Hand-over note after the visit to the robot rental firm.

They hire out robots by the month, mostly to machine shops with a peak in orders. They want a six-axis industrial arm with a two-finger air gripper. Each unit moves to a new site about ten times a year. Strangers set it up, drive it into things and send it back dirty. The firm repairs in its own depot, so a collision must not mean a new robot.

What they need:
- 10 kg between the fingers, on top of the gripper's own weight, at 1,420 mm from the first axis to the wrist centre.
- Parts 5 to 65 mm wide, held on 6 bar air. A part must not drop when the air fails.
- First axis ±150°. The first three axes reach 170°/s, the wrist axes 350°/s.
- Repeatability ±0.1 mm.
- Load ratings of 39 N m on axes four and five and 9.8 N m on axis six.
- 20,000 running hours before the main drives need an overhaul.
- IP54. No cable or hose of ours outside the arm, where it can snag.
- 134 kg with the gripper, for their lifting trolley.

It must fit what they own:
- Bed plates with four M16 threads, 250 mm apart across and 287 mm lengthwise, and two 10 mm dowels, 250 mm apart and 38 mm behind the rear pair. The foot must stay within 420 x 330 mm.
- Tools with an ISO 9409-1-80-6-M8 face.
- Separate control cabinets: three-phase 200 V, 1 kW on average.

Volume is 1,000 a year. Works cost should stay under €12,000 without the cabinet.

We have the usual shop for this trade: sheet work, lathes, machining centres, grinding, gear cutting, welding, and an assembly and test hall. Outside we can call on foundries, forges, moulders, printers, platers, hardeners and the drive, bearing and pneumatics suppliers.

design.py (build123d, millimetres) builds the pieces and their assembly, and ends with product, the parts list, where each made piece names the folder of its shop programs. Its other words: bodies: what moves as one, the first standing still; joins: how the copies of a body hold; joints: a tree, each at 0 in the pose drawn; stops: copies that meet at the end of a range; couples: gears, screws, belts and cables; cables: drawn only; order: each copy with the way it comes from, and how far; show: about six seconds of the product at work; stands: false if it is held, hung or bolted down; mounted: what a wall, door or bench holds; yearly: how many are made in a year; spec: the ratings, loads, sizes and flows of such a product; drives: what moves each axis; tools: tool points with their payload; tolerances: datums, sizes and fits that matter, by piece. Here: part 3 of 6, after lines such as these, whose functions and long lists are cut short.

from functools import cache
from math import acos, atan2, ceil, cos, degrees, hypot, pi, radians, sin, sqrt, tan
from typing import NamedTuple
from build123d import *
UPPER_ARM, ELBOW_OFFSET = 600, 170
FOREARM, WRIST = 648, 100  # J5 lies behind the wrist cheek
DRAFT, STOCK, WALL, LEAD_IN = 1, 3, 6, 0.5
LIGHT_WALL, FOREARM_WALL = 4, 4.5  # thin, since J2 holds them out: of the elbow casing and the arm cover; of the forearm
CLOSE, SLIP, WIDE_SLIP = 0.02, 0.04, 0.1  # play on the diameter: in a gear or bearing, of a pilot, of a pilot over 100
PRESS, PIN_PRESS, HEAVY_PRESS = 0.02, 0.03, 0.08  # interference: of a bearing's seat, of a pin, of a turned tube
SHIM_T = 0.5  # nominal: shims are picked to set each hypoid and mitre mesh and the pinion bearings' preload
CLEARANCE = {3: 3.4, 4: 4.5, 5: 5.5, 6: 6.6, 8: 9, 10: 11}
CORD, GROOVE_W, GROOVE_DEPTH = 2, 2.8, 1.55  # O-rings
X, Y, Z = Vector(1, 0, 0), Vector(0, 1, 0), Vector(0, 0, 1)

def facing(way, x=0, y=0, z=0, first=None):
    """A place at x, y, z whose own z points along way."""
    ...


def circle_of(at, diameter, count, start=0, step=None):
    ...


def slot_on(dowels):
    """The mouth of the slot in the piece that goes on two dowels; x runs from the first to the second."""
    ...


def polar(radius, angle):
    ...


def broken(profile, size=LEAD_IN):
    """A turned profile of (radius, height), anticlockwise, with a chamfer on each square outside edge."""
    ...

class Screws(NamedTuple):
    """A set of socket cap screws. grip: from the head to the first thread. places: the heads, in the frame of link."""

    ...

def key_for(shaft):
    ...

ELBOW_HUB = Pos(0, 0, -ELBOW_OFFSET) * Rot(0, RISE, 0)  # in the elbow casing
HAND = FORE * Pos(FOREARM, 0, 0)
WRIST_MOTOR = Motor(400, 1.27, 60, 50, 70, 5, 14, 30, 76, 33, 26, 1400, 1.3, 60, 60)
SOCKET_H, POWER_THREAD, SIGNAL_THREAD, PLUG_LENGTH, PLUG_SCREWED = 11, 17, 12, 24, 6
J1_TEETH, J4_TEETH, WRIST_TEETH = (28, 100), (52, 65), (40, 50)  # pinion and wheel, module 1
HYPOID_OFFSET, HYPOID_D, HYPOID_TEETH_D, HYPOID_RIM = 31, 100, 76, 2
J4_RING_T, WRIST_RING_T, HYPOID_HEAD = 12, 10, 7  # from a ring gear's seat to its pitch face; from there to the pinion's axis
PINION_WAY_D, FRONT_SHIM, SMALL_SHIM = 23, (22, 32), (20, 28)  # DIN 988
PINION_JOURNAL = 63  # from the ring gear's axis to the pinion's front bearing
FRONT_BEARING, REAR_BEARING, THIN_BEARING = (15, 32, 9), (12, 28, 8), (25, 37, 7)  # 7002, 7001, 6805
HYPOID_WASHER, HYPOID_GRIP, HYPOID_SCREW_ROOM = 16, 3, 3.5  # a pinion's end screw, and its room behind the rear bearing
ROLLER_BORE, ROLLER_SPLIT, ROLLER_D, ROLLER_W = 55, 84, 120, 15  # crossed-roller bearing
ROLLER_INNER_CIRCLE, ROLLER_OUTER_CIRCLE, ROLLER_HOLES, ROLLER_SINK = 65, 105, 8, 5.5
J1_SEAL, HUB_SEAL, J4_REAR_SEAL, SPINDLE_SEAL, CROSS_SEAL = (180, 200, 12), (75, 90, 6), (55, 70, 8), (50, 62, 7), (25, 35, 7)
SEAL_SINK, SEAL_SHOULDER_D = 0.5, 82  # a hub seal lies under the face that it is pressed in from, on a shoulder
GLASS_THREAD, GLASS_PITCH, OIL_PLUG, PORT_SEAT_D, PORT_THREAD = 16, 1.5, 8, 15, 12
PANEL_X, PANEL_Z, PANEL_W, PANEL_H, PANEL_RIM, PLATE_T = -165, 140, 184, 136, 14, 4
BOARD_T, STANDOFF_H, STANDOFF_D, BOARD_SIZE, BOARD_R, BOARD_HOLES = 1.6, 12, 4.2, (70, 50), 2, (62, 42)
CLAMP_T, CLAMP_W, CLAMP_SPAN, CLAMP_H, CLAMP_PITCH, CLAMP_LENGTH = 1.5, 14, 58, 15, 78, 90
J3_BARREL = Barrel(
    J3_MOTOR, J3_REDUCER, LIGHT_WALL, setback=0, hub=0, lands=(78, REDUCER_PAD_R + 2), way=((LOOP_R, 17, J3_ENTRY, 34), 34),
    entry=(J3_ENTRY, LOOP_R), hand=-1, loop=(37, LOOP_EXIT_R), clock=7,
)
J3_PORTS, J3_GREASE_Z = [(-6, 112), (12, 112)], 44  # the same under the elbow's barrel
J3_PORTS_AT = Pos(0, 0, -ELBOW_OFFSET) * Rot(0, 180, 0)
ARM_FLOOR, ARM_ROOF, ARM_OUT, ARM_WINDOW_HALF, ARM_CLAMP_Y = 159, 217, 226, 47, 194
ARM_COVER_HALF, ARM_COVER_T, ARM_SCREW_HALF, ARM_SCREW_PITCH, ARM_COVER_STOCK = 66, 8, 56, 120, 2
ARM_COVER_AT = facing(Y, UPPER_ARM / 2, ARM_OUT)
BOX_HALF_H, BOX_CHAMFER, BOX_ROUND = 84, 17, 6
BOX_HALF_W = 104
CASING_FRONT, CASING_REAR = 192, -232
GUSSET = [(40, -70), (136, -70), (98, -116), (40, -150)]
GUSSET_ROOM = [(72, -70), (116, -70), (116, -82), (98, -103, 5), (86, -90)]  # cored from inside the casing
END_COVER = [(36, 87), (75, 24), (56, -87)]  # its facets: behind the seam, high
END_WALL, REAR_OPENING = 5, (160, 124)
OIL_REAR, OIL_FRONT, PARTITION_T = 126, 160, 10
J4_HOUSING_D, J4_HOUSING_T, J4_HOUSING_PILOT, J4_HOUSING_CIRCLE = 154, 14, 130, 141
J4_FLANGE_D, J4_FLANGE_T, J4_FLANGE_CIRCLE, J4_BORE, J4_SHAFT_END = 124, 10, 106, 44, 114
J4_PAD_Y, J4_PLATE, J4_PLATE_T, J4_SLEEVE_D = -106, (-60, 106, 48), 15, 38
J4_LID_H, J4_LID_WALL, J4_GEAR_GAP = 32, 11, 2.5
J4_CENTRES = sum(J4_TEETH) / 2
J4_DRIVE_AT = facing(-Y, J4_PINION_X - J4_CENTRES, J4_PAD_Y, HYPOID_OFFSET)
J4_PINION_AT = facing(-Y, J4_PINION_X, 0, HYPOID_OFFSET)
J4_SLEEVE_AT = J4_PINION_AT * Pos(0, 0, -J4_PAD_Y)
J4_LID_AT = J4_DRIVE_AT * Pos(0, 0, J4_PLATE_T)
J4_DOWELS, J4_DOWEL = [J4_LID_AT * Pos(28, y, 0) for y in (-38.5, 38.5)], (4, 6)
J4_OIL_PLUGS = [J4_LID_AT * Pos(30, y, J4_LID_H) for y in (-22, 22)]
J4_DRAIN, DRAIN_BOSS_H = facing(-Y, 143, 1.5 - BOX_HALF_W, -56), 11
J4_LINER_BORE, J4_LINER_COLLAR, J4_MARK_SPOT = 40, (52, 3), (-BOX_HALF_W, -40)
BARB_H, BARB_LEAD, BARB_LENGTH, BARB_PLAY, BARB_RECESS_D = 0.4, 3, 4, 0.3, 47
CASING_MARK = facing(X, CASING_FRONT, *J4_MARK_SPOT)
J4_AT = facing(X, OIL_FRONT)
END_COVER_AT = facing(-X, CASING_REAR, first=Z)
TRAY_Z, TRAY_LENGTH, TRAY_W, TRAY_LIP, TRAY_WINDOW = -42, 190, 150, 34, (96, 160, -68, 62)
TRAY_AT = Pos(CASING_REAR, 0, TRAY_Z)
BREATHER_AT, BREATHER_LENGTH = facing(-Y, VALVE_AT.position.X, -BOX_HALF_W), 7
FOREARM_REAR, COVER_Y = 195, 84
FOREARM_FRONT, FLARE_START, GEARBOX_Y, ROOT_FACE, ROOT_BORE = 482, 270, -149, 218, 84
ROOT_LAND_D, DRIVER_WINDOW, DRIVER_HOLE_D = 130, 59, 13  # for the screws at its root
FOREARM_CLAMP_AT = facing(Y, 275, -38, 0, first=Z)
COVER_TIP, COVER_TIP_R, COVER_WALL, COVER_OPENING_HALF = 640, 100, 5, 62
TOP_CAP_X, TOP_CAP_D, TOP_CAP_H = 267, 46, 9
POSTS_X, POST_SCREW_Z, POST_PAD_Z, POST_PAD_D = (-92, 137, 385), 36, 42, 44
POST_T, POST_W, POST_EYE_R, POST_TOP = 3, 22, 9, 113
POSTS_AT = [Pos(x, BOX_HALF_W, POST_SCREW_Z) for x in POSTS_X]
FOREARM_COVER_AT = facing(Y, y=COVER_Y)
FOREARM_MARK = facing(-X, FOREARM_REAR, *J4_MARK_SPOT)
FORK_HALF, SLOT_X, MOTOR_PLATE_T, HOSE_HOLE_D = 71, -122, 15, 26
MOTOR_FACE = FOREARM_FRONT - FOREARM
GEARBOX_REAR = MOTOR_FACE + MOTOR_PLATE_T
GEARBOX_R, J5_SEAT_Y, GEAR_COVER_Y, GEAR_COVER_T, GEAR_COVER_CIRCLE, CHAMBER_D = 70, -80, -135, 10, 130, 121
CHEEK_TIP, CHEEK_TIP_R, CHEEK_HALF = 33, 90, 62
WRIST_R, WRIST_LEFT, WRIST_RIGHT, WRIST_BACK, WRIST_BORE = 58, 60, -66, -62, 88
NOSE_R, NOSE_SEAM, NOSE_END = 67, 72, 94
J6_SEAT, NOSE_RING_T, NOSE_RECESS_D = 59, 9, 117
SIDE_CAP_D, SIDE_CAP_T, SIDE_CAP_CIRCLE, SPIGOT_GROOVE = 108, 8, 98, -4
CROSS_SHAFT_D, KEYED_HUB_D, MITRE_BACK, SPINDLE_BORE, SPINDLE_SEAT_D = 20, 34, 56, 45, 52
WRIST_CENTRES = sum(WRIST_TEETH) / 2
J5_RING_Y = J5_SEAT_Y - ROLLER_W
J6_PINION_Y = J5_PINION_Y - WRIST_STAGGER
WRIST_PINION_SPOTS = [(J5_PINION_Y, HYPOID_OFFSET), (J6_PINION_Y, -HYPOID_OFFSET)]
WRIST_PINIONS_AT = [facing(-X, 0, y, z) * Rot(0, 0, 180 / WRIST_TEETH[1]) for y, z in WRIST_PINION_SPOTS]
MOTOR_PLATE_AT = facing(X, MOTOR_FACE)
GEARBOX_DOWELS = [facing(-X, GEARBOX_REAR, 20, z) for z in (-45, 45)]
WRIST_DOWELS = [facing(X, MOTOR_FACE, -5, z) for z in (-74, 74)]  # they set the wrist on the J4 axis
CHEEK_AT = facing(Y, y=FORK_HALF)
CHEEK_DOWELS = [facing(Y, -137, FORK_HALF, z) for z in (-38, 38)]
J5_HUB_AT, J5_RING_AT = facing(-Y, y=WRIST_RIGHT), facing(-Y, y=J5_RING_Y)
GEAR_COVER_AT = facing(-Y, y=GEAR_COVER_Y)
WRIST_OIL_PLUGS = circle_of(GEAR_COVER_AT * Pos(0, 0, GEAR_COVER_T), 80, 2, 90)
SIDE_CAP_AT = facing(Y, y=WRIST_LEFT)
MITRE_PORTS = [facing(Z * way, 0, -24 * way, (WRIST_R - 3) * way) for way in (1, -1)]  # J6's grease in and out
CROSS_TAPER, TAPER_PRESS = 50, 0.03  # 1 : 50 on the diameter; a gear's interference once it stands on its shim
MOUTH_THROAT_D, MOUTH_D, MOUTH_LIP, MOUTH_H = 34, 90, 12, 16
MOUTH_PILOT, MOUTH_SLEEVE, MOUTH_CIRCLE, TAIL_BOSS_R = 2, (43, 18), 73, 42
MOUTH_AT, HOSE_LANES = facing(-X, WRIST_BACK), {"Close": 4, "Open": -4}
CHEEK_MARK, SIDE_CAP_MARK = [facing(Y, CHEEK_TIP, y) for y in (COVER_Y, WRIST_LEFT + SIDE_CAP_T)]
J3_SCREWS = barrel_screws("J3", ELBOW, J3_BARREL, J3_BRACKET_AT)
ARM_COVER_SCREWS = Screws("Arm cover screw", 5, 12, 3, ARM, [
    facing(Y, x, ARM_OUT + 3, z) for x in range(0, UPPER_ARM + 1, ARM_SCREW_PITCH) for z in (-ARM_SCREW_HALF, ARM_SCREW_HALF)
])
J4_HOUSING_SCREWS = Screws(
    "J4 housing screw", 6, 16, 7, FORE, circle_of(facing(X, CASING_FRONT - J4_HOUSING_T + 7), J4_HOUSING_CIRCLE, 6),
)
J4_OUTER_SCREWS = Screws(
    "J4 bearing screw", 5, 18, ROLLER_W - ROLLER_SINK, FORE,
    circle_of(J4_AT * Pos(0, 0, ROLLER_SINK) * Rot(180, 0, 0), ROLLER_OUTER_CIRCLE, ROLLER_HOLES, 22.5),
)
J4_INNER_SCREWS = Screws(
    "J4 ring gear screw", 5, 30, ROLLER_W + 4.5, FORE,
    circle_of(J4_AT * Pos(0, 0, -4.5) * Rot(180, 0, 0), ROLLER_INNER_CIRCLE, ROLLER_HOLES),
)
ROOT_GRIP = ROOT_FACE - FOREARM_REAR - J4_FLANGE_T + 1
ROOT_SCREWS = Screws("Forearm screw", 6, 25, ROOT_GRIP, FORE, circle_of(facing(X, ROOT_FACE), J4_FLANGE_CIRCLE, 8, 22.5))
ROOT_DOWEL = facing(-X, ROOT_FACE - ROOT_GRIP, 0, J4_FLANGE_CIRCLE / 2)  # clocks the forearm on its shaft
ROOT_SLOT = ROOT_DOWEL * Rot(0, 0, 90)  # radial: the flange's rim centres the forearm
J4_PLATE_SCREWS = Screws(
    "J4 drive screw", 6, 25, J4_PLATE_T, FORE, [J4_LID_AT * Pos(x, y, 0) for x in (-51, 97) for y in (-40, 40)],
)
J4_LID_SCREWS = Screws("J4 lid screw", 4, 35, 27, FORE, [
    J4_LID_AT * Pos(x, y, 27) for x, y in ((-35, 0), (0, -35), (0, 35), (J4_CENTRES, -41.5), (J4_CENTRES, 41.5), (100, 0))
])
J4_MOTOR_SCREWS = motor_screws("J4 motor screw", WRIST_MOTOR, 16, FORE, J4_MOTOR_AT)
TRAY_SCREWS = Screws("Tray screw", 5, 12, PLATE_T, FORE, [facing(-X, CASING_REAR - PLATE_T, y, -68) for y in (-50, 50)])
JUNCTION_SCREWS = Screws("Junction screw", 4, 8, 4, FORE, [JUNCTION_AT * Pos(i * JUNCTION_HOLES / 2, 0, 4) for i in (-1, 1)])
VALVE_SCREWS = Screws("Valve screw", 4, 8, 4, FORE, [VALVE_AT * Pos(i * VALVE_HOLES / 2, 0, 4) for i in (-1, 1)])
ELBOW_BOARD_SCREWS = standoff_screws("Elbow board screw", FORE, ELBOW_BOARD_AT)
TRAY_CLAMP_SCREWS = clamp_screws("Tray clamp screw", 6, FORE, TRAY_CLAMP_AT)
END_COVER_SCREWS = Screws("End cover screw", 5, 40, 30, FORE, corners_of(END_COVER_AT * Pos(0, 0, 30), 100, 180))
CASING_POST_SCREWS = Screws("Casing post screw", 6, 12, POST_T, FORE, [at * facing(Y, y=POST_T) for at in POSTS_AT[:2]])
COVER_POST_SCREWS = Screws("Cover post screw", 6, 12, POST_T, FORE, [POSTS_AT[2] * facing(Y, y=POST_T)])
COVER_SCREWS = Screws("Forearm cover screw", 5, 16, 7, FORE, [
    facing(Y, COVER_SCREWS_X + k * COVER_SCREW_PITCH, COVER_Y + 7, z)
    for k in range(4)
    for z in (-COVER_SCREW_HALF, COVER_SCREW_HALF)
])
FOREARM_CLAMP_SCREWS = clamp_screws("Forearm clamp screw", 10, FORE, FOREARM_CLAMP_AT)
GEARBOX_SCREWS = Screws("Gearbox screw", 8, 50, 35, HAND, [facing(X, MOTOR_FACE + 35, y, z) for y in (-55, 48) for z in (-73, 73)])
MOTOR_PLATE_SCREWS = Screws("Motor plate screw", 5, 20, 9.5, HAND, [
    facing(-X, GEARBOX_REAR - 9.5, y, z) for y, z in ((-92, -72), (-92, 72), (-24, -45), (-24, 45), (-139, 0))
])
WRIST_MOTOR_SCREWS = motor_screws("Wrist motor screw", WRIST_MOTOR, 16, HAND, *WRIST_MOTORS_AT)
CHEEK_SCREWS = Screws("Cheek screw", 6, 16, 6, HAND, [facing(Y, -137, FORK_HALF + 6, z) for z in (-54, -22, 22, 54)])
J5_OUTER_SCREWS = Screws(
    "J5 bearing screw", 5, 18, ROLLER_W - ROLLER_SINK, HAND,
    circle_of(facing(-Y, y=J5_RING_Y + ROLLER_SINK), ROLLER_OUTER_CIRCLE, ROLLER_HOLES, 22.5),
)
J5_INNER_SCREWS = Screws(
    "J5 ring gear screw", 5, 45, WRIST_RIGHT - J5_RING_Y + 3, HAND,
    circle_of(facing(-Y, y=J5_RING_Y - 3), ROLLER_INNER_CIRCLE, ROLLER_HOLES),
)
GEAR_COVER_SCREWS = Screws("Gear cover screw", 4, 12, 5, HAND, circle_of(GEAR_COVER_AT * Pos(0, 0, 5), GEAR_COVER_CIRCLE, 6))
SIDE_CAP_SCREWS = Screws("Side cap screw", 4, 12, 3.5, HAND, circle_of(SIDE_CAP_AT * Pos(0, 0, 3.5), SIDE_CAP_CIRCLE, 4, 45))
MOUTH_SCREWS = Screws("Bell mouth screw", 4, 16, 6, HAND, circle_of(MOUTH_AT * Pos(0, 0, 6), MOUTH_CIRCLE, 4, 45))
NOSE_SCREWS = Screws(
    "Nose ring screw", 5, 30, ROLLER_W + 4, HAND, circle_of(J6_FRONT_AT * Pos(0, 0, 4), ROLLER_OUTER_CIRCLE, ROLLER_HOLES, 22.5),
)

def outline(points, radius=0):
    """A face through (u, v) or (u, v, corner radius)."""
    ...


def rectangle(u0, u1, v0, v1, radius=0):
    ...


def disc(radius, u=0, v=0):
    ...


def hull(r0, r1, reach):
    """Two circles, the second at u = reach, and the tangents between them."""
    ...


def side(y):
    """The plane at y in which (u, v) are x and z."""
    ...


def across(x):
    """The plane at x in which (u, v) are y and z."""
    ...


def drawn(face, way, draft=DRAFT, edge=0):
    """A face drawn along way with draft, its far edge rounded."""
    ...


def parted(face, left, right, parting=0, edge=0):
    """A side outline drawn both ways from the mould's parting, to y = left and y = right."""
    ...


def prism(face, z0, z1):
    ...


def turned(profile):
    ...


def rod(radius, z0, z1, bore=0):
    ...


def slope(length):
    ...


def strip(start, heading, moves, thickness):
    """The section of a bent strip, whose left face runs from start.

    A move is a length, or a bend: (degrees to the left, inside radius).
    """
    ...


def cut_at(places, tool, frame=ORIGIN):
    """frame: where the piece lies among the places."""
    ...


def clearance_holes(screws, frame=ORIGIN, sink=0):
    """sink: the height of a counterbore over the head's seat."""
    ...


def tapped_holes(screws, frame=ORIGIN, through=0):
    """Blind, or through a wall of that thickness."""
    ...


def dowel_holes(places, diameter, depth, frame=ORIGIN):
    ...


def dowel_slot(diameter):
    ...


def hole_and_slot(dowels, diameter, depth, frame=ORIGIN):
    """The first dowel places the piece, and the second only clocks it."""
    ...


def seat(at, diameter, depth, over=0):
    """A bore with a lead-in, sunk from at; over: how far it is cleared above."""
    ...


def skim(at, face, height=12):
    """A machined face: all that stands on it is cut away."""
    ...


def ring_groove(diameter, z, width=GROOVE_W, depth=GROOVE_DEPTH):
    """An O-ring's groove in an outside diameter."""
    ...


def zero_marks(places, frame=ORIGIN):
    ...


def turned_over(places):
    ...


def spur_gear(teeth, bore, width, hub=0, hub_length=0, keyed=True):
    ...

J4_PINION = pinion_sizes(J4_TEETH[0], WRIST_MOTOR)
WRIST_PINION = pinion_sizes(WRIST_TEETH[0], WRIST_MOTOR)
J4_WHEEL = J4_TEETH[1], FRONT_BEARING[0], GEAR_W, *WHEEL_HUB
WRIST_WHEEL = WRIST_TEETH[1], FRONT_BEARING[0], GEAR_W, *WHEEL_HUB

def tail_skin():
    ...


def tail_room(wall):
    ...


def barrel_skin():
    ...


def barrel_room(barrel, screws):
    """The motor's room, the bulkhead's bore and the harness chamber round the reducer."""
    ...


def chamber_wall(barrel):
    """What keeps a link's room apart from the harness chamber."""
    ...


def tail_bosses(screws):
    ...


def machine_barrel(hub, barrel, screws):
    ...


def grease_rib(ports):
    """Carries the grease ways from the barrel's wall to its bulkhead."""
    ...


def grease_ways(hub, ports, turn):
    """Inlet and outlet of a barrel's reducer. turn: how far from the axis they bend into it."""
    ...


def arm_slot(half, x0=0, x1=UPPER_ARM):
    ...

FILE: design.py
@cache
def arm_cover_skin():
    with BuildPart() as skin:
        add(drawn(
            Pos(0, 0, -ARM_COVER_STOCK) * arm_slot(ARM_COVER_HALF, -UPPER_ARM / 2, UPPER_ARM / 2),
            Z * (ARM_COVER_T + ARM_COVER_STOCK), 3, 4,
        ))
        add(drawn(
            Pos(0, 0, -ARM_COVER_STOCK) * arm_slot(ARM_WINDOW_HALF + 2, -UPPER_ARM / 2, UPPER_ARM / 2),
            Z * (ARM_COVER_STOCK + ARM_COVER_T - LIGHT_WALL), 30,
        ), mode=Mode.SUBTRACT)
    return skin.part


def make_arm_cover():
    with BuildPart() as cover:
        add(arm_cover_skin())
        skim(facing(-Z), disc(UPPER_ARM))
        clearance_holes(ARM_COVER_SCREWS, ARM_COVER_AT, sink=6)
    return cover.part


# ---------------------------------------------------------------- elbow casing
def box_points(left=BOX_HALF_W, right=-BOX_HALF_W, inset=0, parting=0):
    """The chamfered section of casing and forearm in y and z, highest at the parting."""
    chamfer, radius = BOX_CHAMFER - inset * (2 - sqrt(2)), BOX_ROUND - inset / 3
    high = lambda y: BOX_HALF_H - inset + slope(BOX_HALF_W - BOX_CHAMFER - abs(y - parting))
    a, b = left - inset - chamfer, right + inset + chamfer
    top = [
        (left - inset, high(a) - chamfer, radius), (a, high(a), radius), (parting, high(parting), 0), (b, high(b), radius),
        (right + inset, high(b) - chamfer, radius),
    ]
    return top + [(y, -z, r) for y, z, r in reversed(top)]


def box_section(*sizes, **more):
    return outline(box_points(*sizes, **more))

def between(x0, x1, parting=0):
    """Drafted ends, with stock, for a casting that is faced at x0 and x1."""
    return parted(rectangle(x0 - 5, x1 + 5, -120, 120), 160, -160, parting)


def j4_plate_outline(more=0):
    return rectangle(J4_PLATE[0] - more, J4_PLATE[1] + more, -J4_PLATE[2] - more, J4_PLATE[2] + more, 9 + more)


@cache
def elbow_casing_skin():
    with BuildPart() as skin:
        extrude(across(CASING_REAR - 10) * box_section(), CASING_FRONT - CASING_REAR + 20, dir=X)
        add(between(CASING_REAR, CASING_FRONT), mode=Mode.INTERSECT)
        add(parted(outline(GUSSET), COVER_Y - 4, 4 - COVER_Y, edge=5))
        add(ELBOW_HUB * tail_skin())
        add(ELBOW_HUB * barrel_skin())
        add(drawn(J4_DRIVE_AT * Pos(0, 0, -30) * j4_plate_outline(1), Y * -(30 + STOCK)))
    return skin.part


@cache
def elbow_casing_room():
    motor_x, half = J4_DRIVE_AT.position.X, WRIST_MOTOR.flange / 2
    with BuildPart() as room:
        extrude(across(CASING_REAR + 16) * box_section(inset=LIGHT_WALL), OIL_REAR - PARTITION_T - CASING_REAR - 16, dir=X)
        extrude(across(OIL_REAR) * box_section(inset=WALL), OIL_FRONT - OIL_REAR, dir=X)
        add(ELBOW_HUB * tail_room(LIGHT_WALL))
        add(parted(outline(GUSSET_ROOM), COVER_Y - 4 - WALL, WALL + 4 - COVER_Y))
        add([ELBOW_HUB * s for s in (chamber_wall(J3_BARREL), *tail_bosses(J3_SCREWS.tail))], mode=Mode.SUBTRACT)
        add(
            [p * rod(9, -20, 0) for p in CASING_POST_SCREWS.places] + [p * rod(8, -34, -10) for p in J4_PLATE_SCREWS.places[:2]],
            mode=Mode.SUBTRACT,
        )
        cut_at([J4_DRAIN], rod(9, -DRAIN_BOSS_H, 0))
        add(ELBOW_HUB * barrel_room(J3_BARREL, J3_SCREWS))
        cut_at([J3_PORTS_AT], grease_rib(J3_PORTS))
        # openings: the rear, the J4 bores, the J4 motor's window and the way of its pinion
        add(parted(
            rectangle(CASING_REAR - 30, CASING_REAR + 20, -REAR_OPENING[1] / 2, REAR_OPENING[1] / 2), REAR_OPENING[0] / 2,
            -REAR_OPENING[0] / 2,
        ))
        add(facing(X) * turned([
            (0, OIL_REAR - 15), (J4_REAR_SEAL[0] / 2 + 2.5, OIL_REAR - 15), (J4_REAR_SEAL[0] / 2 + 2.5, OIL_REAR + 5),
            (J4_HOUSING_PILOT / 2 - STOCK, OIL_REAR + 5), (J4_HOUSING_PILOT / 2 - STOCK, CASING_FRONT - J4_HOUSING_T + STOCK),
            (J4_HOUSING_D / 2 - STOCK, CASING_FRONT - J4_HOUSING_T + STOCK), (J4_HOUSING_D / 2 - STOCK, CASING_FRONT + 30),
            (0, CASING_FRONT + 33),
        ]))
        add(drawn(side(-80) * rectangle(
            motor_x - half - SOCKET_H - 3, motor_x + half + 2.5, HYPOID_OFFSET - half - 3, HYPOID_OFFSET + half + 3, 6,
        ), Y * -50))
        add(J4_PINION_AT * turned([
            (0, PINION_JOURNAL - 8), (J4_SLEEVE_D / 2 + 1.5, PINION_JOURNAL - 8), (J4_SLEEVE_D / 2 + 1.5, BOX_HALF_W - WALL - 2),
            (J4_SLEEVE_D / 2 - 2.5, BOX_HALF_W - WALL - 2), (J4_SLEEVE_D / 2 - 3.5, 130), (0, 130),
        ]))
    return room.part


def make_elbow_casing():
    with BuildPart() as casing:
        add(elbow_casing_skin())
        add(elbow_casing_room(), mode=Mode.SUBTRACT)
        machine_barrel(ELBOW_HUB, J3_BARREL, J3_SCREWS)
        skim(facing(X, CASING_FRONT), rectangle(-120, 120, -100, 100))
        seat(facing(X, CASING_FRONT), J4_HOUSING_D + 1, J4_HOUSING_T)
        seat(facing(X, CASING_FRONT - J4_HOUSING_T), J4_HOUSING_PILOT, CASING_FRONT - J4_HOUSING_T - OIL_FRONT + 1)
        seat(facing(X, OIL_REAR), J4_REAR_SEAL[1], J4_REAR_SEAL[2])
        skim(END_COVER_AT, rectangle(-100, 100, -120, 120))
        skim(J4_DRIVE_AT, j4_plate_outline(3))
        cut_at([J4_SLEEVE_AT], rod(J4_SLEEVE_D / 2 + GROOVE_W, -GROOVE_DEPTH, 0))
        seat(J4_SLEEVE_AT * Pos(0, 0, -GROOVE_DEPTH), J4_SLEEVE_D, 11 - GROOVE_DEPTH)
        cut_at([J4_DRAIN], rod(OIL_PLUG / 2, -DRAIN_BOSS_H, 0) + rod(PORT_SEAT_D / 2, 0, 3))
        cut_at([BREATHER_AT], rod(GLASS_THREAD / 2, -LIGHT_WALL, 0))
        for screws in (J4_HOUSING_SCREWS, J4_PLATE_SCREWS, END_COVER_SCREWS, TRAY_SCREWS, CASING_POST_SCREWS):
            tapped_holes(screws)
        grease_ways(J3_PORTS_AT, J3_PORTS, J3_GREASE_Z)
        zero_marks([CASING_MARK])
    return casing.part


def end_cover_body(inset):
    """Along z from the seam; x is up."""
    (top, high), (tip, middle), (bottom, low) = END_COVER
    facets = outline([
        (low - 8, -STOCK), (high + 8, -STOCK), (high + 8, top - 5 - 1.2 * inset), (middle, tip - 1.1 * inset, 8),
        (low - 8, bottom - 1 - inset),
    ])
    return drawn(
        Pos(0, 0, -STOCK) * Rot(0, 0, 90) * box_section(inset=inset), Z * 90, 1.5 + bool(inset) / 2,
    ).intersect(Solid.extrude(side(-120) * facets, Y * 240))


@cache
def end_cover_skin():
    with BuildPart() as room:
        add(end_cover_body(END_WALL))
        for head in END_COVER_SCREWS.places:
            u, v, _ = (END_COVER_AT.inverse() * head).position
            add(turned([(0, -STOCK), (10, -STOCK), (13, 85), (0, 85)]).moved(Pos(u, v + 2 * v / abs(v), 0)), mode=Mode.SUBTRACT)
    with BuildPart() as skin:
        add(end_cover_body(0))
        add(room.part, mode=Mode.SUBTRACT)
    return skin.part


def make_end_cover():
    with BuildPart() as cover:
        add(end_cover_skin())
        skim(facing(-Z), disc(200))
        clearance_holes(END_COVER_SCREWS, END_COVER_AT, sink=50)
    return cover.part


TRAY_STRIP = (-PLATE_T, -TRAY_LIP), 90, [TRAY_LIP - 2 * PLATE_T, (-90, PLATE_T), TRAY_LENGTH - PLATE_T], PLATE_T


def make_tray():
    with BuildPart() as tray:
        extrude(Plane.XZ * strip(*TRAY_STRIP), TRAY_W / 2, both=True)
        add(prism(rectangle(*TRAY_WINDOW, 10), -PLATE_T, 0), mode=Mode.SUBTRACT)
        clearance_holes(TRAY_SCREWS, TRAY_AT)
        for screws in (JUNCTION_SCREWS, VALVE_SCREWS, TRAY_CLAMP_SCREWS):
            tapped_holes(screws, TRAY_AT, through=PLATE_T)
        cut_at(ELBOW_BOARD_SCREWS.places, rod(STANDOFF_D / 2, -20, 0), TRAY_AT)
    return tray.part


POST_START = POST_PAD_Z - POST_PAD_D / 2 - POST_SCREW_Z
POST_BENDS = [
    BOX_HALF_H - BOX_CHAMFER - POST_SCREW_Z - POST_START - 1, (45, 4), 20, (-45, 4), POST_TOP - BOX_HALF_H - POST_EYE_R - 4,
    (270, POST_EYE_R),
]
POST_STRIP = (0, POST_START), 90, POST_BENDS, POST_T


def make_hose_guide():
    """A strip that climbs the chamfer and ends in an eye for the user's hoses."""
    with BuildPart() as guide:
        extrude(Plane.YZ * strip(*POST_STRIP), POST_W / 2, both=True)
        extrude(side(0) * disc(POST_PAD_D / 2, 0, POST_PAD_Z - POST_SCREW_Z), POST_T, dir=Y)
        add(Solid.extrude(
            side(-1) * rectangle(-POST_W, POST_W, POST_START - 1, POST_START + 8).cut(disc(
                POST_PAD_D / 2, 0, POST_PAD_Z - POST_SCREW_Z,
            )).face(),
            Y * 5,
        ), mode=Mode.SUBTRACT)
        clearance_holes(COVER_POST_SCREWS, POSTS_AT[2])
    return guide.part


# ---------------------------------------------------------------- J4
J4_HOUSING_H = CASING_FRONT - OIL_FRONT
J4_HOUSING = broken([
    (ROLLER_D / 2, 0), ((J4_HOUSING_PILOT - WIDE_SLIP) / 2, 0), ((J4_HOUSING_PILOT - WIDE_SLIP) / 2, J4_HOUSING_H - J4_HOUSING_T),
    (J4_HOUSING_D / 2, J4_HOUSING_H - J4_HOUSING_T), (J4_HOUSING_D / 2, J4_HOUSING_H), (HUB_SEAL[1] / 2, J4_HOUSING_H),
    (HUB_SEAL[1] / 2, J4_HOUSING_H - HUB_SEAL[2]), (ROLLER_SPLIT / 2 + 1.5, J4_HOUSING_H - HUB_SEAL[2]),
    (ROLLER_SPLIT / 2 + 1.5, ROLLER_W), (ROLLER_D / 2, ROLLER_W),
])
J4_HOUSING_GROOVE = 10


def make_j4_housing():
    with BuildPart() as housing:
        revolve(Plane.XZ * outline(J4_HOUSING), Axis.Z)
        ring_groove(J4_HOUSING_PILOT, J4_HOUSING_GROOVE)
        clearance_holes(J4_HOUSING_SCREWS, J4_AT, sink=8)
        tapped_holes(J4_OUTER_SCREWS, J4_AT)
    return housing.part


J4_FLANGE_FACE = ROOT_FACE - ROOT_GRIP - OIL_FRONT
J4_LINER_END, J4_LINER_TOP = J4_SHAFT_END - OIL_FRONT, J4_FLANGE_FACE + J4_LINER_COLLAR[1]
BARB_BACK = J4_LINER_END + BARB_LENGTH
J4_SHAFT = broken([
    (BARB_RECESS_D / 2 + LEAD_IN, J4_LINER_END), ((ROLLER_BORE - CLOSE) / 2, J4_LINER_END),
    ((ROLLER_BORE - CLOSE) / 2, ROLLER_W), (HUB_SEAL[0] / 2, ROLLER_W), (HUB_SEAL[0] / 2, J4_FLANGE_FACE - J4_FLANGE_T),
    ((J4_FLANGE_D - WIDE_SLIP) / 2, J4_FLANGE_FACE - J4_FLANGE_T), ((J4_FLANGE_D - WIDE_SLIP) / 2, J4_FLANGE_FACE),
    (J4_BORE / 2, J4_FLANGE_FACE), (J4_BORE / 2, BARB_BACK + BARB_PLAY),
], 0.8) + [(BARB_RECESS_D / 2, BARB_BACK + BARB_PLAY), (BARB_RECESS_D / 2, J4_LINER_END + LEAD_IN)]


def make_j4_shaft():
    with BuildPart() as shaft:
        revolve(Plane.XZ * outline(J4_SHAFT), Axis.Z)
        tapped_holes(J4_INNER_SCREWS, J4_AT, through=J4_FLANGE_FACE)
        # relieved behind the thread
        cut_at(circle_of(Pos(0, 0, J4_FLANGE_FACE), ROLLER_INNER_CIRCLE, ROLLER_HOLES), rod(CLEARANCE[5] / 2, -16, 0))
        tapped_holes(ROOT_SCREWS, J4_AT, through=J4_FLANGE_T)
        cut_at([ROOT_SLOT], prism(dowel_slot(8), 0, J4_FLANGE_T), J4_AT)
    return shaft.part


J4_LINER_R = (J4_BORE + HEAVY_PRESS) / 2
BARB_R = J4_LINER_R + BARB_H
J4_LINER = broken([
    (J4_LINER_R, BARB_BACK), (J4_LINER_R, J4_FLANGE_FACE),
    (J4_LINER_COLLAR[0] / 2, J4_FLANGE_FACE), (J4_LINER_COLLAR[0] / 2, J4_LINER_TOP), (J4_LINER_BORE / 2, J4_LINER_TOP),
    (J4_LINER_BORE / 2, J4_LINER_END), (J4_BORE / 2 - LEAD_IN, J4_LINER_END), (BARB_R, J4_LINER_END + BARB_LEAD),
], 0.7) + [(BARB_R, BARB_BACK)]


def make_j4_liner():
    """Keeps the twisting harness off the shaft's steel."""
    with BuildPart() as liner:
        revolve(Plane.XZ * outline(J4_LINER), Axis.Z)
    return liner.part


J4_SLEEVE_END = -J4_PAD_Y - PINION_JOURNAL + 3


@cache
def j4_drive_plate_skin():
    r = J4_SLEEVE_D / 2 + 2
    with BuildPart() as skin:
        add(drawn(Pos(0, 0, J4_PLATE_T + 2) * j4_plate_outline(), Z * -(J4_PLATE_T + 4), 1.5))
        add(Pos(J4_CENTRES, 0, 0) * turned([(0, -J4_SLEEVE_END - 2), (r, -J4_SLEEVE_END - 2), (r + 1, 0), (0, 0)]))
        add(turned([
            (0, -2), (WRIST_MOTOR.spigot / 2 - 2, -2), (WRIST_MOTOR.spigot / 2 - 3, J4_PLATE_T + 2), (0, J4_PLATE_T + 2),
        ]), mode=Mode.SUBTRACT)
    return skin.part


def make_j4_drive_plate():
    with BuildPart() as plate:
        add(j4_drive_plate_skin())
        skim(Pos(0, 0, J4_PLATE_T), disc(200))
        cut_at([Pos(J4_CENTRES, 0, 0)], turned([
            (0, -60), (200, -60), (200, 0), ((J4_SLEEVE_D - SLIP) / 2, 0), ((J4_SLEEVE_D - SLIP) / 2, LEAD_IN - J4_SLEEVE_END),
            ((J4_SLEEVE_D - SLIP) / 2 - LEAD_IN, -J4_SLEEVE_END), (0, -J4_SLEEVE_END),
        ]))
        seat(facing(-Z), WRIST_MOTOR.spigot, J4_PLATE_T)
        seat(Pos(J4_CENTRES, 0, J4_PLATE_T), FRONT_BEARING[1] - PRESS, J4_PLATE_T + J4_SLEEVE_END - 3 + SHIM_T)
        cut_at([Pos(J4_CENTRES, 0, 0)], rod(PINION_WAY_D / 2, -J4_SLEEVE_END, 0))
        clearance_holes(J4_PLATE_SCREWS, J4_DRIVE_AT)
        tapped_holes(J4_LID_SCREWS, J4_DRIVE_AT)
        tapped_holes(J4_MOTOR_SCREWS, J4_DRIVE_AT)
        dowel_holes(J4_DOWELS, *J4_DOWEL, J4_DRIVE_AT)
    return plate.part


def j4_gear_room(more=0):
    return hull(*[teeth / 2 + 1 + J4_GEAR_GAP + more for teeth in J4_TEETH], J4_CENTRES)


J4_ROOM_H, J4_SCREW_ROOM, J4_LID_CHAMFER = 18, (28, 24), 1


def make_j4_gear_lid():
    with BuildPart() as lid:
        extrude(j4_gear_room(J4_LID_WALL), J4_LID_H, dir=Z)
        chamfer(lid.faces().sort_by(Axis.Z)[-1].edges(), J4_LID_CHAMFER)
        extrude(j4_gear_room(), J4_ROOM_H, dir=Z, mode=Mode.SUBTRACT)
        add([rod(J4_SCREW_ROOM[0] / 2, 0, J4_SCREW_ROOM[1]), rod(GLASS_THREAD / 2, 0, J4_LID_H)], mode=Mode.SUBTRACT)
        seat(facing(-Z, J4_CENTRES, 0, J4_ROOM_H), REAR_BEARING[1] + CLOSE, REAR_BEARING[2] + SHIM_T)
        cut_at([Pos(J4_CENTRES, 0, J4_ROOM_H)], rod(11, 0, REAR_BEARING[2] + HYPOID_SCREW_ROOM))
        cut_at(J4_OIL_PLUGS, rod(OIL_PLUG / 2, J4_ROOM_H - J4_LID_H, 0), J4_LID_AT)
        clearance_holes(J4_LID_SCREWS, J4_LID_AT, sink=6)
        hole_and_slot(J4_DOWELS, *J4_DOWEL, J4_LID_AT)
    return lid.part


def make_ring_gear_shim():
    with BuildPart() as shim:
        with BuildSketch():
            Circle(ROLLER_SPLIT / 2 - 1)
            Circle(ROLLER_BORE / 2 + 0.2, mode=Mode.SUBTRACT)
            with PolarLocations(ROLLER_INNER_CIRCLE / 2, ROLLER_HOLES):
                Circle(CLEARANCE[J4_INNER_SCREWS.d] / 2, mode=Mode.SUBTRACT)
        extrude(amount=SHIM_T)
    return shim.part


def make_j4_pinion():
    return spur_gear(*J4_PINION)


def make_j4_wheel():
    return spur_gear(*J4_WHEEL)


# ---------------------------------------------------------------- forearm
def forearm_body(x0, x1, inset=0):
    """The box flares on its right to meet the wrist gearbox."""
    sections = []
    for k in range(13):
        x = x0 + (x1 - x0) * k / 12
        part = min(max((x - FLARE_START) / (FOREARM_FRONT - FLARE_START), 0), 1)
        right = -BOX_HALF_W + (GEARBOX_Y + BOX_HALF_W) * part**2 * (3 - 2 * part)
        sections.append(across(x) * box_section(BOX_HALF_W + 20, right, inset).outer_wire())
    return Solid.make_loft(sections)


@cache
def forearm_skin():
    with BuildPart() as skin:
        add(forearm_body(FOREARM_REAR - 8, FOREARM_FRONT + 8))
        add(parted(rectangle(FOREARM_REAR - 5, FOREARM_FRONT + 5, -120, 120), COVER_Y + STOCK, -160), mode=Mode.INTERSECT)
        top = BOX_HALF_H + TOP_CAP_H
        add(Pos(TOP_CAP_X, 0, 0) * turned([
            (0, BOX_HALF_H - 3), (TOP_CAP_D / 2 + 1, BOX_HALF_H - 3), (TOP_CAP_D / 2 - 1, top - 1, 3), (0, top),
        ]))
    return skin.part


MOTOR_WINDOW = (J6_PINION_Y + WRIST_CENTRES - WRIST_MOTOR.flange / 2 - 3, 20, HYPOID_OFFSET + WRIST_MOTOR.flange / 2 + 3.5)


@cache
def forearm_room():
    with BuildPart() as room:
        add(forearm_body(FOREARM_REAR + 8, FOREARM_FRONT - 15, FOREARM_WALL))
        add(Solid.extrude(side(COVER_Y - 10) * rectangle(0, FOREARM, -120, 120), Y * 60), mode=Mode.SUBTRACT)
        add(facing(X) * turned([
            (0, FOREARM_REAR), (J4_FLANGE_D / 2 + 9, FOREARM_REAR), (J4_FLANGE_D / 2 + 1, ROOT_FACE + 2), (0, ROOT_FACE + 2),
        ]), mode=Mode.SUBTRACT)
        add([
            FOREARM_CLAMP_AT * Pos(x, 0, 0) * turned([(0, -75), (10.5, -75), (7.5, 2), (0, 2)])
            for x in (-CLAMP_PITCH / 2, CLAMP_PITCH / 2)
        ], mode=Mode.SUBTRACT)
        add(FOREARM_CLAMP_AT * prism(rectangle(-CLAMP_PITCH / 2, CLAMP_PITCH / 2, -3, 3), -75, 2), mode=Mode.SUBTRACT)
        cut_at(COVER_SCREWS.places[4:6], turned([(0, -28), (7, -28, 3), (7, 0), (0, 0)]))
        add(drawn(side(COVER_Y - 12) * rectangle(
            ROOT_FACE + 8, FOREARM_FRONT - 24, -COVER_OPENING_HALF, COVER_OPENING_HALF, 16,
        ), Y * 40))
        add(facing(X) * turned([
            (0, FOREARM_REAR - 33), (J4_FLANGE_D / 2 - STOCK, FOREARM_REAR - 30),
            (J4_FLANGE_D / 2 - STOCK, ROOT_FACE - ROOT_GRIP - STOCK), (ROOT_BORE / 2, ROOT_FACE - ROOT_GRIP - STOCK),
            (ROOT_BORE / 2, ROOT_FACE + 5), (0, ROOT_FACE + 5),
        ]))
        add(parted(rectangle(
            FOREARM_FRONT - 20, FOREARM_FRONT + 30, -MOTOR_WINDOW[2], MOTOR_WINDOW[2],
        ), MOTOR_WINDOW[1], MOTOR_WINDOW[0]))
        add(drawn(side(0) * rectangle(FOREARM_FRONT - 20, FOREARM_FRONT + 30, -DRIVER_WINDOW, DRIVER_WINDOW), Y * DRIVER_WINDOW))
    return room.part


def make_forearm():
    with BuildPart() as forearm:
        add(forearm_skin())
        add(forearm_room(), mode=Mode.SUBTRACT)
        skim(facing(-X, FOREARM_REAR), rectangle(-170, 170, -100, 100))
        skim(facing(X, FOREARM_FRONT), rectangle(-170, 170, -100, 100))
        skim(FOREARM_COVER_AT, rectangle(0, FOREARM, -100, 100))
        seat(facing(-X, FOREARM_REAR), J4_FLANGE_D, J4_FLANGE_T - 1)
        skim(facing(X, ROOT_FACE), disc(ROOT_LAND_D / 2), 4)
        skim(FOREARM_CLAMP_AT, rectangle(-60, 60, -15, 15), 4)
        clearance_holes(ROOT_SCREWS)
        cut_at([p for p in ROOT_SCREWS.places if p.position.Y < FOREARM_CLAMP_AT.position.Y], rod(DRIVER_HOLE_D / 2, 45, 70))
        tapped_holes(COVER_SCREWS._replace(places=COVER_SCREWS.places[:4]), through=12)
        tapped_holes(COVER_SCREWS._replace(places=COVER_SCREWS.places[4:6]))
        tapped_holes(GEARBOX_SCREWS, Pos(-FOREARM, 0, 0), through=16)
        tapped_holes(FOREARM_CLAMP_SCREWS)
        dowel_holes([ROOT_DOWEL], 8, 8)
        dowel_holes(WRIST_DOWELS, 6, 8, Pos(-FOREARM, 0, 0))
        zero_marks([FOREARM_MARK])
    return forearm.part


def nose_outline(rear, tip, radius, half, corner=0, rear_corner=False):
    """A strip that ends in a flat arc."""
    x = tip - radius + sqrt(radius**2 - half**2)
    with BuildSketch() as sketch:
        with BuildLine():
            Polyline((x, half), (rear, half), (rear, -half), (x, -half))
            ThreePointArc((x, -half), (tip, 0), (x, half))
        make_face()
        if corner:
            fillet(sketch.vertices().group_by(Axis.X)[-1] + (sketch.vertices().group_by(Axis.X)[0] if rear_corner else []), corner)
    return sketch.face()


@cache
def forearm_cover_skin():
    height = BOX_HALF_W - COVER_Y
    section = outline([
        (-BOX_HALF_H - 1, -STOCK), (BOX_HALF_H + 1, -STOCK), (BOX_HALF_H + 1, height - BOX_CHAMFER - 1),
        (BOX_HALF_H - BOX_CHAMFER, height, BOX_ROUND), (BOX_CHAMFER - BOX_HALF_H, height, BOX_ROUND),
        (-BOX_HALF_H - 1, height - BOX_CHAMFER - 1),
    ])
    with BuildPart() as room:
        add(drawn(
            Pos(0, 0, -STOCK) * nose_outline(FOREARM_REAR + 9, COVER_TIP - 10, COVER_TIP_R - 10, COVER_OPENING_HALF, 8, True),
            Z * (height + STOCK - COVER_WALL), 5, 3,
        ))
        cut_at(COVER_POST_SCREWS.places, turned([(0, -19), (8, -19), (10, 0), (0, 0)]), FOREARM_COVER_AT)
    with BuildPart() as skin:
        add(drawn(
            Pos(0, 0, -STOCK) * nose_outline(FOREARM_REAR, COVER_TIP, COVER_TIP_R, BOX_HALF_H + 0.1, 12), Z * (height + STOCK + 1),
            3,
        ))
        extrude(across(0) * section, FOREARM, dir=X, mode=Mode.INTERSECT)
        add(room.part, mode=Mode.SUBTRACT)
    return skin.part


def make_forearm_cover():
    with BuildPart() as cover:
        add(forearm_cover_skin())
        skim(facing(-Z), disc(2 * FOREARM))
        clearance_holes(COVER_SCREWS, FOREARM_COVER_AT, sink=15)
        tapped_holes(COVER_POST_SCREWS, FOREARM_COVER_AT)
    return cover.part


# ---------------------------------------------------------------- wrist gearbox
def motor_plate_outline():
    _, _, *middle, _, _ = box_points(BOX_HALF_W, GEARBOX_Y)
    return outline([(FORK_HALF - 0.5, BOX_HALF_H), *middle, (FORK_HALF - 0.5, -BOX_HALF_H)])


def make_motor_plate():
    with BuildPart() as plate:
        extrude(motor_plate_outline(), MOTOR_PLATE_T, dir=Z)
        for y, z in WRIST_PINION_SPOTS:
            seat(facing(-Z, y + WRIST_CENTRES, z), WRIST_MOTOR.spigot, MOTOR_PLATE_T)
            seat(Pos(y, z, MOTOR_PLATE_T), REAR_BEARING[1] + CLOSE, REAR_BEARING[2] + SHIM_T)
            cut_at([Pos(y, z, MOTOR_PLATE_T)], rod(11, -REAR_BEARING[2] - HYPOID_SCREW_ROOM, 0))
        add(rod(HOSE_HOLE_D / 2, 0, MOTOR_PLATE_T), mode=Mode.SUBTRACT)
        clearance_holes(GEARBOX_SCREWS, MOTOR_PLATE_AT)
        clearance_holes(MOTOR_PLATE_SCREWS, MOTOR_PLATE_AT, sink=6)
        tapped_holes(WRIST_MOTOR_SCREWS, MOTOR_PLATE_AT)
        dowel_holes(turned_over(GEARBOX_DOWELS), 6, 8, MOTOR_PLATE_AT)
        cut_at(WRIST_DOWELS[:1], rod(3, 0, MOTOR_PLATE_T), MOTOR_PLATE_AT)
        cut_at([slot_on(WRIST_DOWELS)], prism(dowel_slot(6), -MOTOR_PLATE_T, 0), MOTOR_PLATE_AT)
    return plate.part


@cache
def wrist_gearbox_skin():
    raw_cover, high = GEAR_COVER_Y - STOCK, BOX_HALF_H + 2
    touch = polar(GEARBOX_R + 1, 83)
    with BuildSketch() as cheek:
        with BuildLine():
            Polyline(
                (touch[0], touch[1]), (SLOT_X, high), (GEARBOX_REAR - 5, high), (GEARBOX_REAR - 5, -high), (SLOT_X, -high),
                (touch[0], -touch[1]),
            )
            ThreePointArc((touch[0], -touch[1]), (GEARBOX_R + 1, 0), touch)
        make_face()
    plan = outline([
        (GEARBOX_REAR - 10, 0), (GEARBOX_REAR - 10, GEARBOX_Y), (SLOT_X + 14, GEARBOX_Y, 30), (-GEARBOX_R - 8, raw_cover, 12),
        (GEARBOX_R + 5, raw_cover), (GEARBOX_R + 5, 0),
    ])
    with BuildPart() as skin:
        add(drawn(side(-FORK_HALF) * cheek.face(), Y * (GEARBOX_Y + FORK_HALF - 1)))
        add(prism(plan, -100, 100), mode=Mode.INTERSECT)
        extrude(
            across(GEARBOX_REAR - 10) * box_section(right=GEARBOX_Y - 0.5, inset=-0.5, parting=-FORK_HALF), 250, dir=X,
            mode=Mode.INTERSECT,
        )
        add(drawn(side(-FORK_HALF) * rectangle(GEARBOX_REAR - 5, SLOT_X, -high, high), Y * (2 * FORK_HALF + STOCK)))
        add(facing(-Y) * turned([
            (0, FORK_HALF), (HUB_SEAL[0] / 2 + 1, FORK_HALF), (HUB_SEAL[0] / 2 + 1.5, 3 - J5_SEAT_Y),
            (ROLLER_D / 2 - 4, 3 - J5_SEAT_Y, 3), (ROLLER_D / 2 - 2, -raw_cover), (0, -raw_cover),
        ]), mode=Mode.SUBTRACT)
    return skin.part

@cache
def wrist_gearbox_room():
    """The oil bath behind the ring gears."""
    pinion, wheel = [teeth / 2 + 3 for teeth in WRIST_TEETH]
    with BuildPart() as room:
        for y, z in WRIST_PINION_SPOTS:
            extrude(
                across(GEARBOX_REAR - 12) * Pos(y, z, 0) * hull(wheel, pinion, WRIST_CENTRES), SLOT_X - 6 - GEARBOX_REAR + 12,
                dir=X,
            )
        extrude(
            across(GEARBOX_REAR - 12) * rectangle(GEAR_COVER_Y + 1.5, -FORK_HALF - 8, -HYPOID_OFFSET - 24, HYPOID_OFFSET + 24, 16),
            -PINION_JOURNAL - 16 - GEARBOX_REAR + 12, dir=X,
        )
    return room.part


def make_wrist_gearbox():
    with BuildPart() as gearbox:
        add(wrist_gearbox_skin())
        add(wrist_gearbox_room(), mode=Mode.SUBTRACT)
        skim(facing(-X, GEARBOX_REAR), rectangle(-170, 170, -100, 100))
        skim(CHEEK_AT, rectangle(-170, -100, -100, 100))
        skim(GEAR_COVER_AT, disc(GEARBOX_R + 3))
        seat(GEAR_COVER_AT, CHAMBER_D, J5_RING_Y - GEAR_COVER_Y)
        seat(J5_RING_AT, ROLLER_D, ROLLER_W)
        seat(facing(-Y, y=J5_SEAT_Y), HUB_SEAL[1], HUB_SEAL[2] + SEAL_SINK)
        add(facing(-Y) * rod(SEAL_SHOULDER_D / 2, FORK_HALF, -J5_SEAT_Y), mode=Mode.SUBTRACT)
        for at in WRIST_PINIONS_AT:
            seat(at * Pos(0, 0, PINION_JOURNAL + 16), FRONT_BEARING[1] - PRESS, 16 + SHIM_T)
            cut_at([at], rod(PINION_WAY_D / 2, 38, PINION_JOURNAL))
        add(facing(X) * rod(HOSE_HOLE_D / 2, GEARBOX_REAR, SLOT_X + 1), mode=Mode.SUBTRACT)
        clearance_holes(GEARBOX_SCREWS, sink=12)
        tapped_holes(J5_OUTER_SCREWS, through=-J5_SEAT_Y - FORK_HALF)
        for screws in (MOTOR_PLATE_SCREWS, CHEEK_SCREWS, GEAR_COVER_SCREWS):
            tapped_holes(screws)
        dowel_holes(GEARBOX_DOWELS + CHEEK_DOWELS, 6, 8)
    return gearbox.part


GEAR_COVER = broken([
    (0, 0), (CHAMBER_D / 2 - 6, 0), (CHAMBER_D / 2 - 6, -8), ((CHAMBER_D - WIDE_SLIP) / 2, -8), ((CHAMBER_D - WIDE_SLIP) / 2, 0),
    (GEARBOX_R, 0), (GEARBOX_R, GEAR_COVER_T), (0, GEAR_COVER_T),
])


def make_gear_cover():
    with BuildPart() as cover:
        revolve(Plane.XZ * outline(GEAR_COVER), Axis.Z)
        ring_groove(CHAMBER_D, SPIGOT_GROOVE)
        add(rod(GLASS_THREAD / 2, 0, GEAR_COVER_T), mode=Mode.SUBTRACT)
        cut_at(WRIST_OIL_PLUGS, rod(OIL_PLUG / 2, -GEAR_COVER_T, 0), GEAR_COVER_AT)
        clearance_holes(GEAR_COVER_SCREWS, GEAR_COVER_AT, sink=6)
    return cover.part


def cheek_outline():
    with BuildSketch() as sketch:
        add(nose_outline(MOTOR_FACE + 0.5, COVER_TIP - FOREARM, COVER_TIP_R, BOX_HALF_H, 12))
        add(nose_outline(MOTOR_FACE + 0.5, CHEEK_TIP, CHEEK_TIP_R, CHEEK_HALF, 14))
        fillet([v for v in sketch.vertices() if abs(abs(v.Y) - CHEEK_HALF) < 0.01 and SLOT_X < v.X < -20], 12)
    return sketch.face()


CHEEK_T, CHEEK_FLOAT = COVER_Y - FORK_HALF, 0.5


def make_wrist_cheek():
    with BuildPart() as cheek:
        extrude(cheek_outline(), CHEEK_T, dir=Z)
        # the crossed roller places the wrist along J5, so this bearing's outer ring floats
        seat(facing(-Z), THIN_BEARING[1] + CLOSE, THIN_BEARING[2] + CHEEK_FLOAT)
        add(rod(16, 0, THIN_BEARING[2] + 1.5), mode=Mode.SUBTRACT)
        clearance_holes(CHEEK_SCREWS, CHEEK_AT, sink=8)
        tapped_holes(COVER_SCREWS._replace(places=COVER_SCREWS.places[6:]), Pos(FOREARM, 0, 0) * CHEEK_AT, through=CHEEK_T)
        dowel_holes(turned_over(CHEEK_DOWELS), 6, 8, CHEEK_AT)
        zero_marks([CHEEK_MARK], CHEEK_AT)
    return cheek.part


def make_wrist_pinion():
    return spur_gear(*WRIST_PINION)


def make_wrist_wheel():
    return spur_gear(*WRIST_WHEEL)


# ---------------------------------------------------------------- wrist
@cache
def wrist_housing_skin():
    with BuildPart() as skin:
        add(parted(disc(WRIST_R), WRIST_LEFT + STOCK, WRIST_RIGHT - STOCK, edge=3))
        add(facing(X) * turned([
            (0, WRIST_BACK - 8), (TAIL_BOSS_R, WRIST_BACK - 8), (45, -20), (52, 10), (NOSE_R - 3, 42, 20), (NOSE_R - 3, 53),
            (NOSE_R, 57, 2), (NOSE_R, NOSE_SEAM + 8), (0, NOSE_SEAM + 8),
        ]))
        add(parted(rectangle(WRIST_BACK - STOCK - 1, NOSE_SEAM + STOCK + 1, -100, 100), 100, -100), mode=Mode.INTERSECT)
    return skin.part


@cache
def wrist_housing_room():
    r = WRIST_BORE / 2
    with BuildPart() as room:
        add(facing(Y) * turned([
            (0, WRIST_RIGHT - 22), (ROLLER_BORE / 2 - 3.5, WRIST_RIGHT - 22), (ROLLER_BORE / 2 - 2.5, WRIST_RIGHT + 13),
            (r + 2, WRIST_RIGHT + 13, 5), (r + 2, WRIST_LEFT - 18), (r - 2, WRIST_LEFT - 14), (r - 3, WRIST_LEFT + 22),
            (0, WRIST_LEFT + 22),
        ]))
        add(facing(X) * turned([
            (0, WRIST_BACK - 23), (SPINDLE_SEAL[0] / 2 + 2, WRIST_BACK - 22), (SPINDLE_SEAL[0] / 2 + 2, 0), (r, 5),
            (r, J6_SEAT + STOCK), (ROLLER_D / 2 - STOCK, J6_SEAT + STOCK), (ROLLER_D / 2 - STOCK, NOSE_SEAM + 22),
            (0, NOSE_SEAM + 24),
        ]))
    return room.part


def make_wrist_housing():
    with BuildPart() as housing:
        add(wrist_housing_skin())
        add(wrist_housing_room(), mode=Mode.SUBTRACT)
        skim(facing(X, NOSE_SEAM), disc(NOSE_R + 3))
        seat(facing(X, NOSE_SEAM), ROLLER_D, NOSE_SEAM - J6_SEAT)
        skim(MOUTH_AT, disc(TAIL_BOSS_R + 4))
        seat(MOUTH_AT, SPINDLE_SEAL[1], MOUTH_PILOT + SPINDLE_SEAL[2])
        skim(J5_HUB_AT, disc(HUB_SEAL[0] / 2 + 3))
        seat(J5_HUB_AT, ROLLER_BORE, 14)
        skim(SIDE_CAP_AT, disc(SIDE_CAP_D / 2 + 0.5))
        seat(SIDE_CAP_AT, WRIST_BORE, 17)
        tapped_holes(J5_INNER_SCREWS, through=14)
        tapped_holes(SIDE_CAP_SCREWS)
        tapped_holes(NOSE_SCREWS)
        tapped_holes(MOUTH_SCREWS)
        cut_at(MITRE_PORTS, rod(OIL_PLUG / 2, -PORT_THREAD, 0) + rod(PORT_SEAT_D / 2, 0, 5))
    return housing.part


MOUTH_SPIGOT_R = (SPINDLE_SEAL[1] - WIDE_SLIP) / 2
BELL_MOUTH = [
    (MOUTH_THROAT_D / 2 + 3, -MOUTH_SLEEVE[1]), (MOUTH_SLEEVE[0] / 2, -MOUTH_SLEEVE[1]), (MOUTH_SLEEVE[0] / 2, -MOUTH_PILOT),
    (MOUTH_SPIGOT_R, -MOUTH_PILOT), (MOUTH_SPIGOT_R, 0), (MOUTH_D / 2, 0), (MOUTH_D / 2, MOUTH_H, MOUTH_LIP),
    (MOUTH_THROAT_D / 2, MOUTH_H, MOUTH_LIP), (MOUTH_THROAT_D / 2, 8 - MOUTH_SLEEVE[1]),
]


def make_bell_mouth():
    with BuildPart() as mouth:
        revolve(Plane.XZ * outline(BELL_MOUTH), Axis.Z)
        clearance_holes(MOUTH_SCREWS, MOUTH_AT, sink=MOUTH_H)
    return mouth.part


J5_HUB_IN, J5_HUB_T = -WRIST_RIGHT - MITRE_BACK, WRIST_RIGHT - J5_SEAT_Y
J5_HUB_END = WRIST_RIGHT - J5_RING_Y + WRIST_RING_T - HYPOID_RIM
J5_HUB_SEAT = (THIN_BEARING[1] - PRESS) / 2
CROSS_SEAL_Z, J5_HUB_BORE = J5_HUB_END - THIN_BEARING[2] - CROSS_SEAL[2] - 2, 32
J5_HUB = broken([
    (J5_HUB_SEAT, -J5_HUB_IN), ((ROLLER_BORE - SLIP) / 2, -J5_HUB_IN), ((ROLLER_BORE - SLIP) / 2, 0), (HUB_SEAL[0] / 2, 0),
    (HUB_SEAL[0] / 2, J5_HUB_T), ((ROLLER_BORE - CLOSE) / 2, J5_HUB_T), ((ROLLER_BORE - CLOSE) / 2, J5_HUB_END),
    (J5_HUB_SEAT, J5_HUB_END), (J5_HUB_SEAT, J5_HUB_END - THIN_BEARING[2]), (CROSS_SEAL[1] / 2, J5_HUB_END - THIN_BEARING[2]),
    (CROSS_SEAL[1] / 2, CROSS_SEAL_Z), (J5_HUB_BORE / 2, CROSS_SEAL_Z), (J5_HUB_BORE / 2, THIN_BEARING[2] - J5_HUB_IN),
    (J5_HUB_SEAT, THIN_BEARING[2] - J5_HUB_IN),
])


def make_j5_hub():
    with BuildPart() as hub:
        revolve(Plane.XZ * outline(J5_HUB), Axis.Z)
        clearance_holes(J5_INNER_SCREWS, J5_HUB_AT)
    return hub.part


CROSS_SHAFT_AT = facing(-Y, y=-MITRE_BACK)
CROSS_MIDDLE, CROSS_END = J5_HUB_IN + J5_HUB_END, 18.5
CROSS_KEY, CROSS_KEY_LENGTH = key_for(CROSS_SHAFT_D), 16


def taper_radius(from_shoulder):
    return (CROSS_SHAFT_D - from_shoulder / CROSS_TAPER) / 2


# An M8 screw draws each gear up its ground taper onto the shim that sets its mesh. The taper drives; the key only clocks it.
CROSS_ROOT_R, CROSS_TIP_R = [taper_radius(z) + TAPER_PRESS / 2 for z in (0, CROSS_END)]
CROSS_SHAFT = broken([
    (0, -CROSS_END), (CROSS_TIP_R, -CROSS_END), (CROSS_ROOT_R, 0), (THIN_BEARING[0] / 2, 0),
    (THIN_BEARING[0] / 2, CROSS_MIDDLE), (CROSS_ROOT_R, CROSS_MIDDLE), (CROSS_TIP_R, CROSS_MIDDLE + CROSS_END),
    (0, CROSS_MIDDLE + CROSS_END),
])
CROSS_KEYS_AT = [facing(X, CROSS_SHAFT_D / 2, 0, z, first=Z) for z in (-CROSS_END / 2, CROSS_MIDDLE + CROSS_END / 2)]
CROSS_SCREWS = Screws(
    "Cross shaft screw", 8, 20, 5.5, HAND * CROSS_SHAFT_AT,
    [facing(-Z, z=-CROSS_END - 5.5), Pos(0, 0, CROSS_MIDDLE + CROSS_END + 5.5)],
)


def key_outline(size, length):
    return arm_slot(size.width / 2, (size.width - length) / 2, (length - size.width) / 2)


def make_cross_shaft():
    with BuildPart() as shaft:
        revolve(Plane.XZ * outline(CROSS_SHAFT), Axis.Z)
        cut_at(CROSS_KEYS_AT, prism(key_outline(CROSS_KEY, CROSS_KEY_LENGTH), CROSS_KEY.proud - CROSS_KEY.width, 1))
        tapped_holes(CROSS_SCREWS)
    return shaft.part


TRUNNION_Z = FORK_HALF - WRIST_LEFT
SIDE_CAP = broken([
    (0, -8), ((WRIST_BORE - SLIP) / 2, -8), ((WRIST_BORE - SLIP) / 2, 0), (SIDE_CAP_D / 2, 0), (SIDE_CAP_D / 2, SIDE_CAP_T),
    (14, SIDE_CAP_T), (14, TRUNNION_Z), (THIN_BEARING[0] / 2, TRUNNION_Z), (THIN_BEARING[0] / 2, TRUNNION_Z + THIN_BEARING[2]),
    (0, TRUNNION_Z + THIN_BEARING[2]),
])
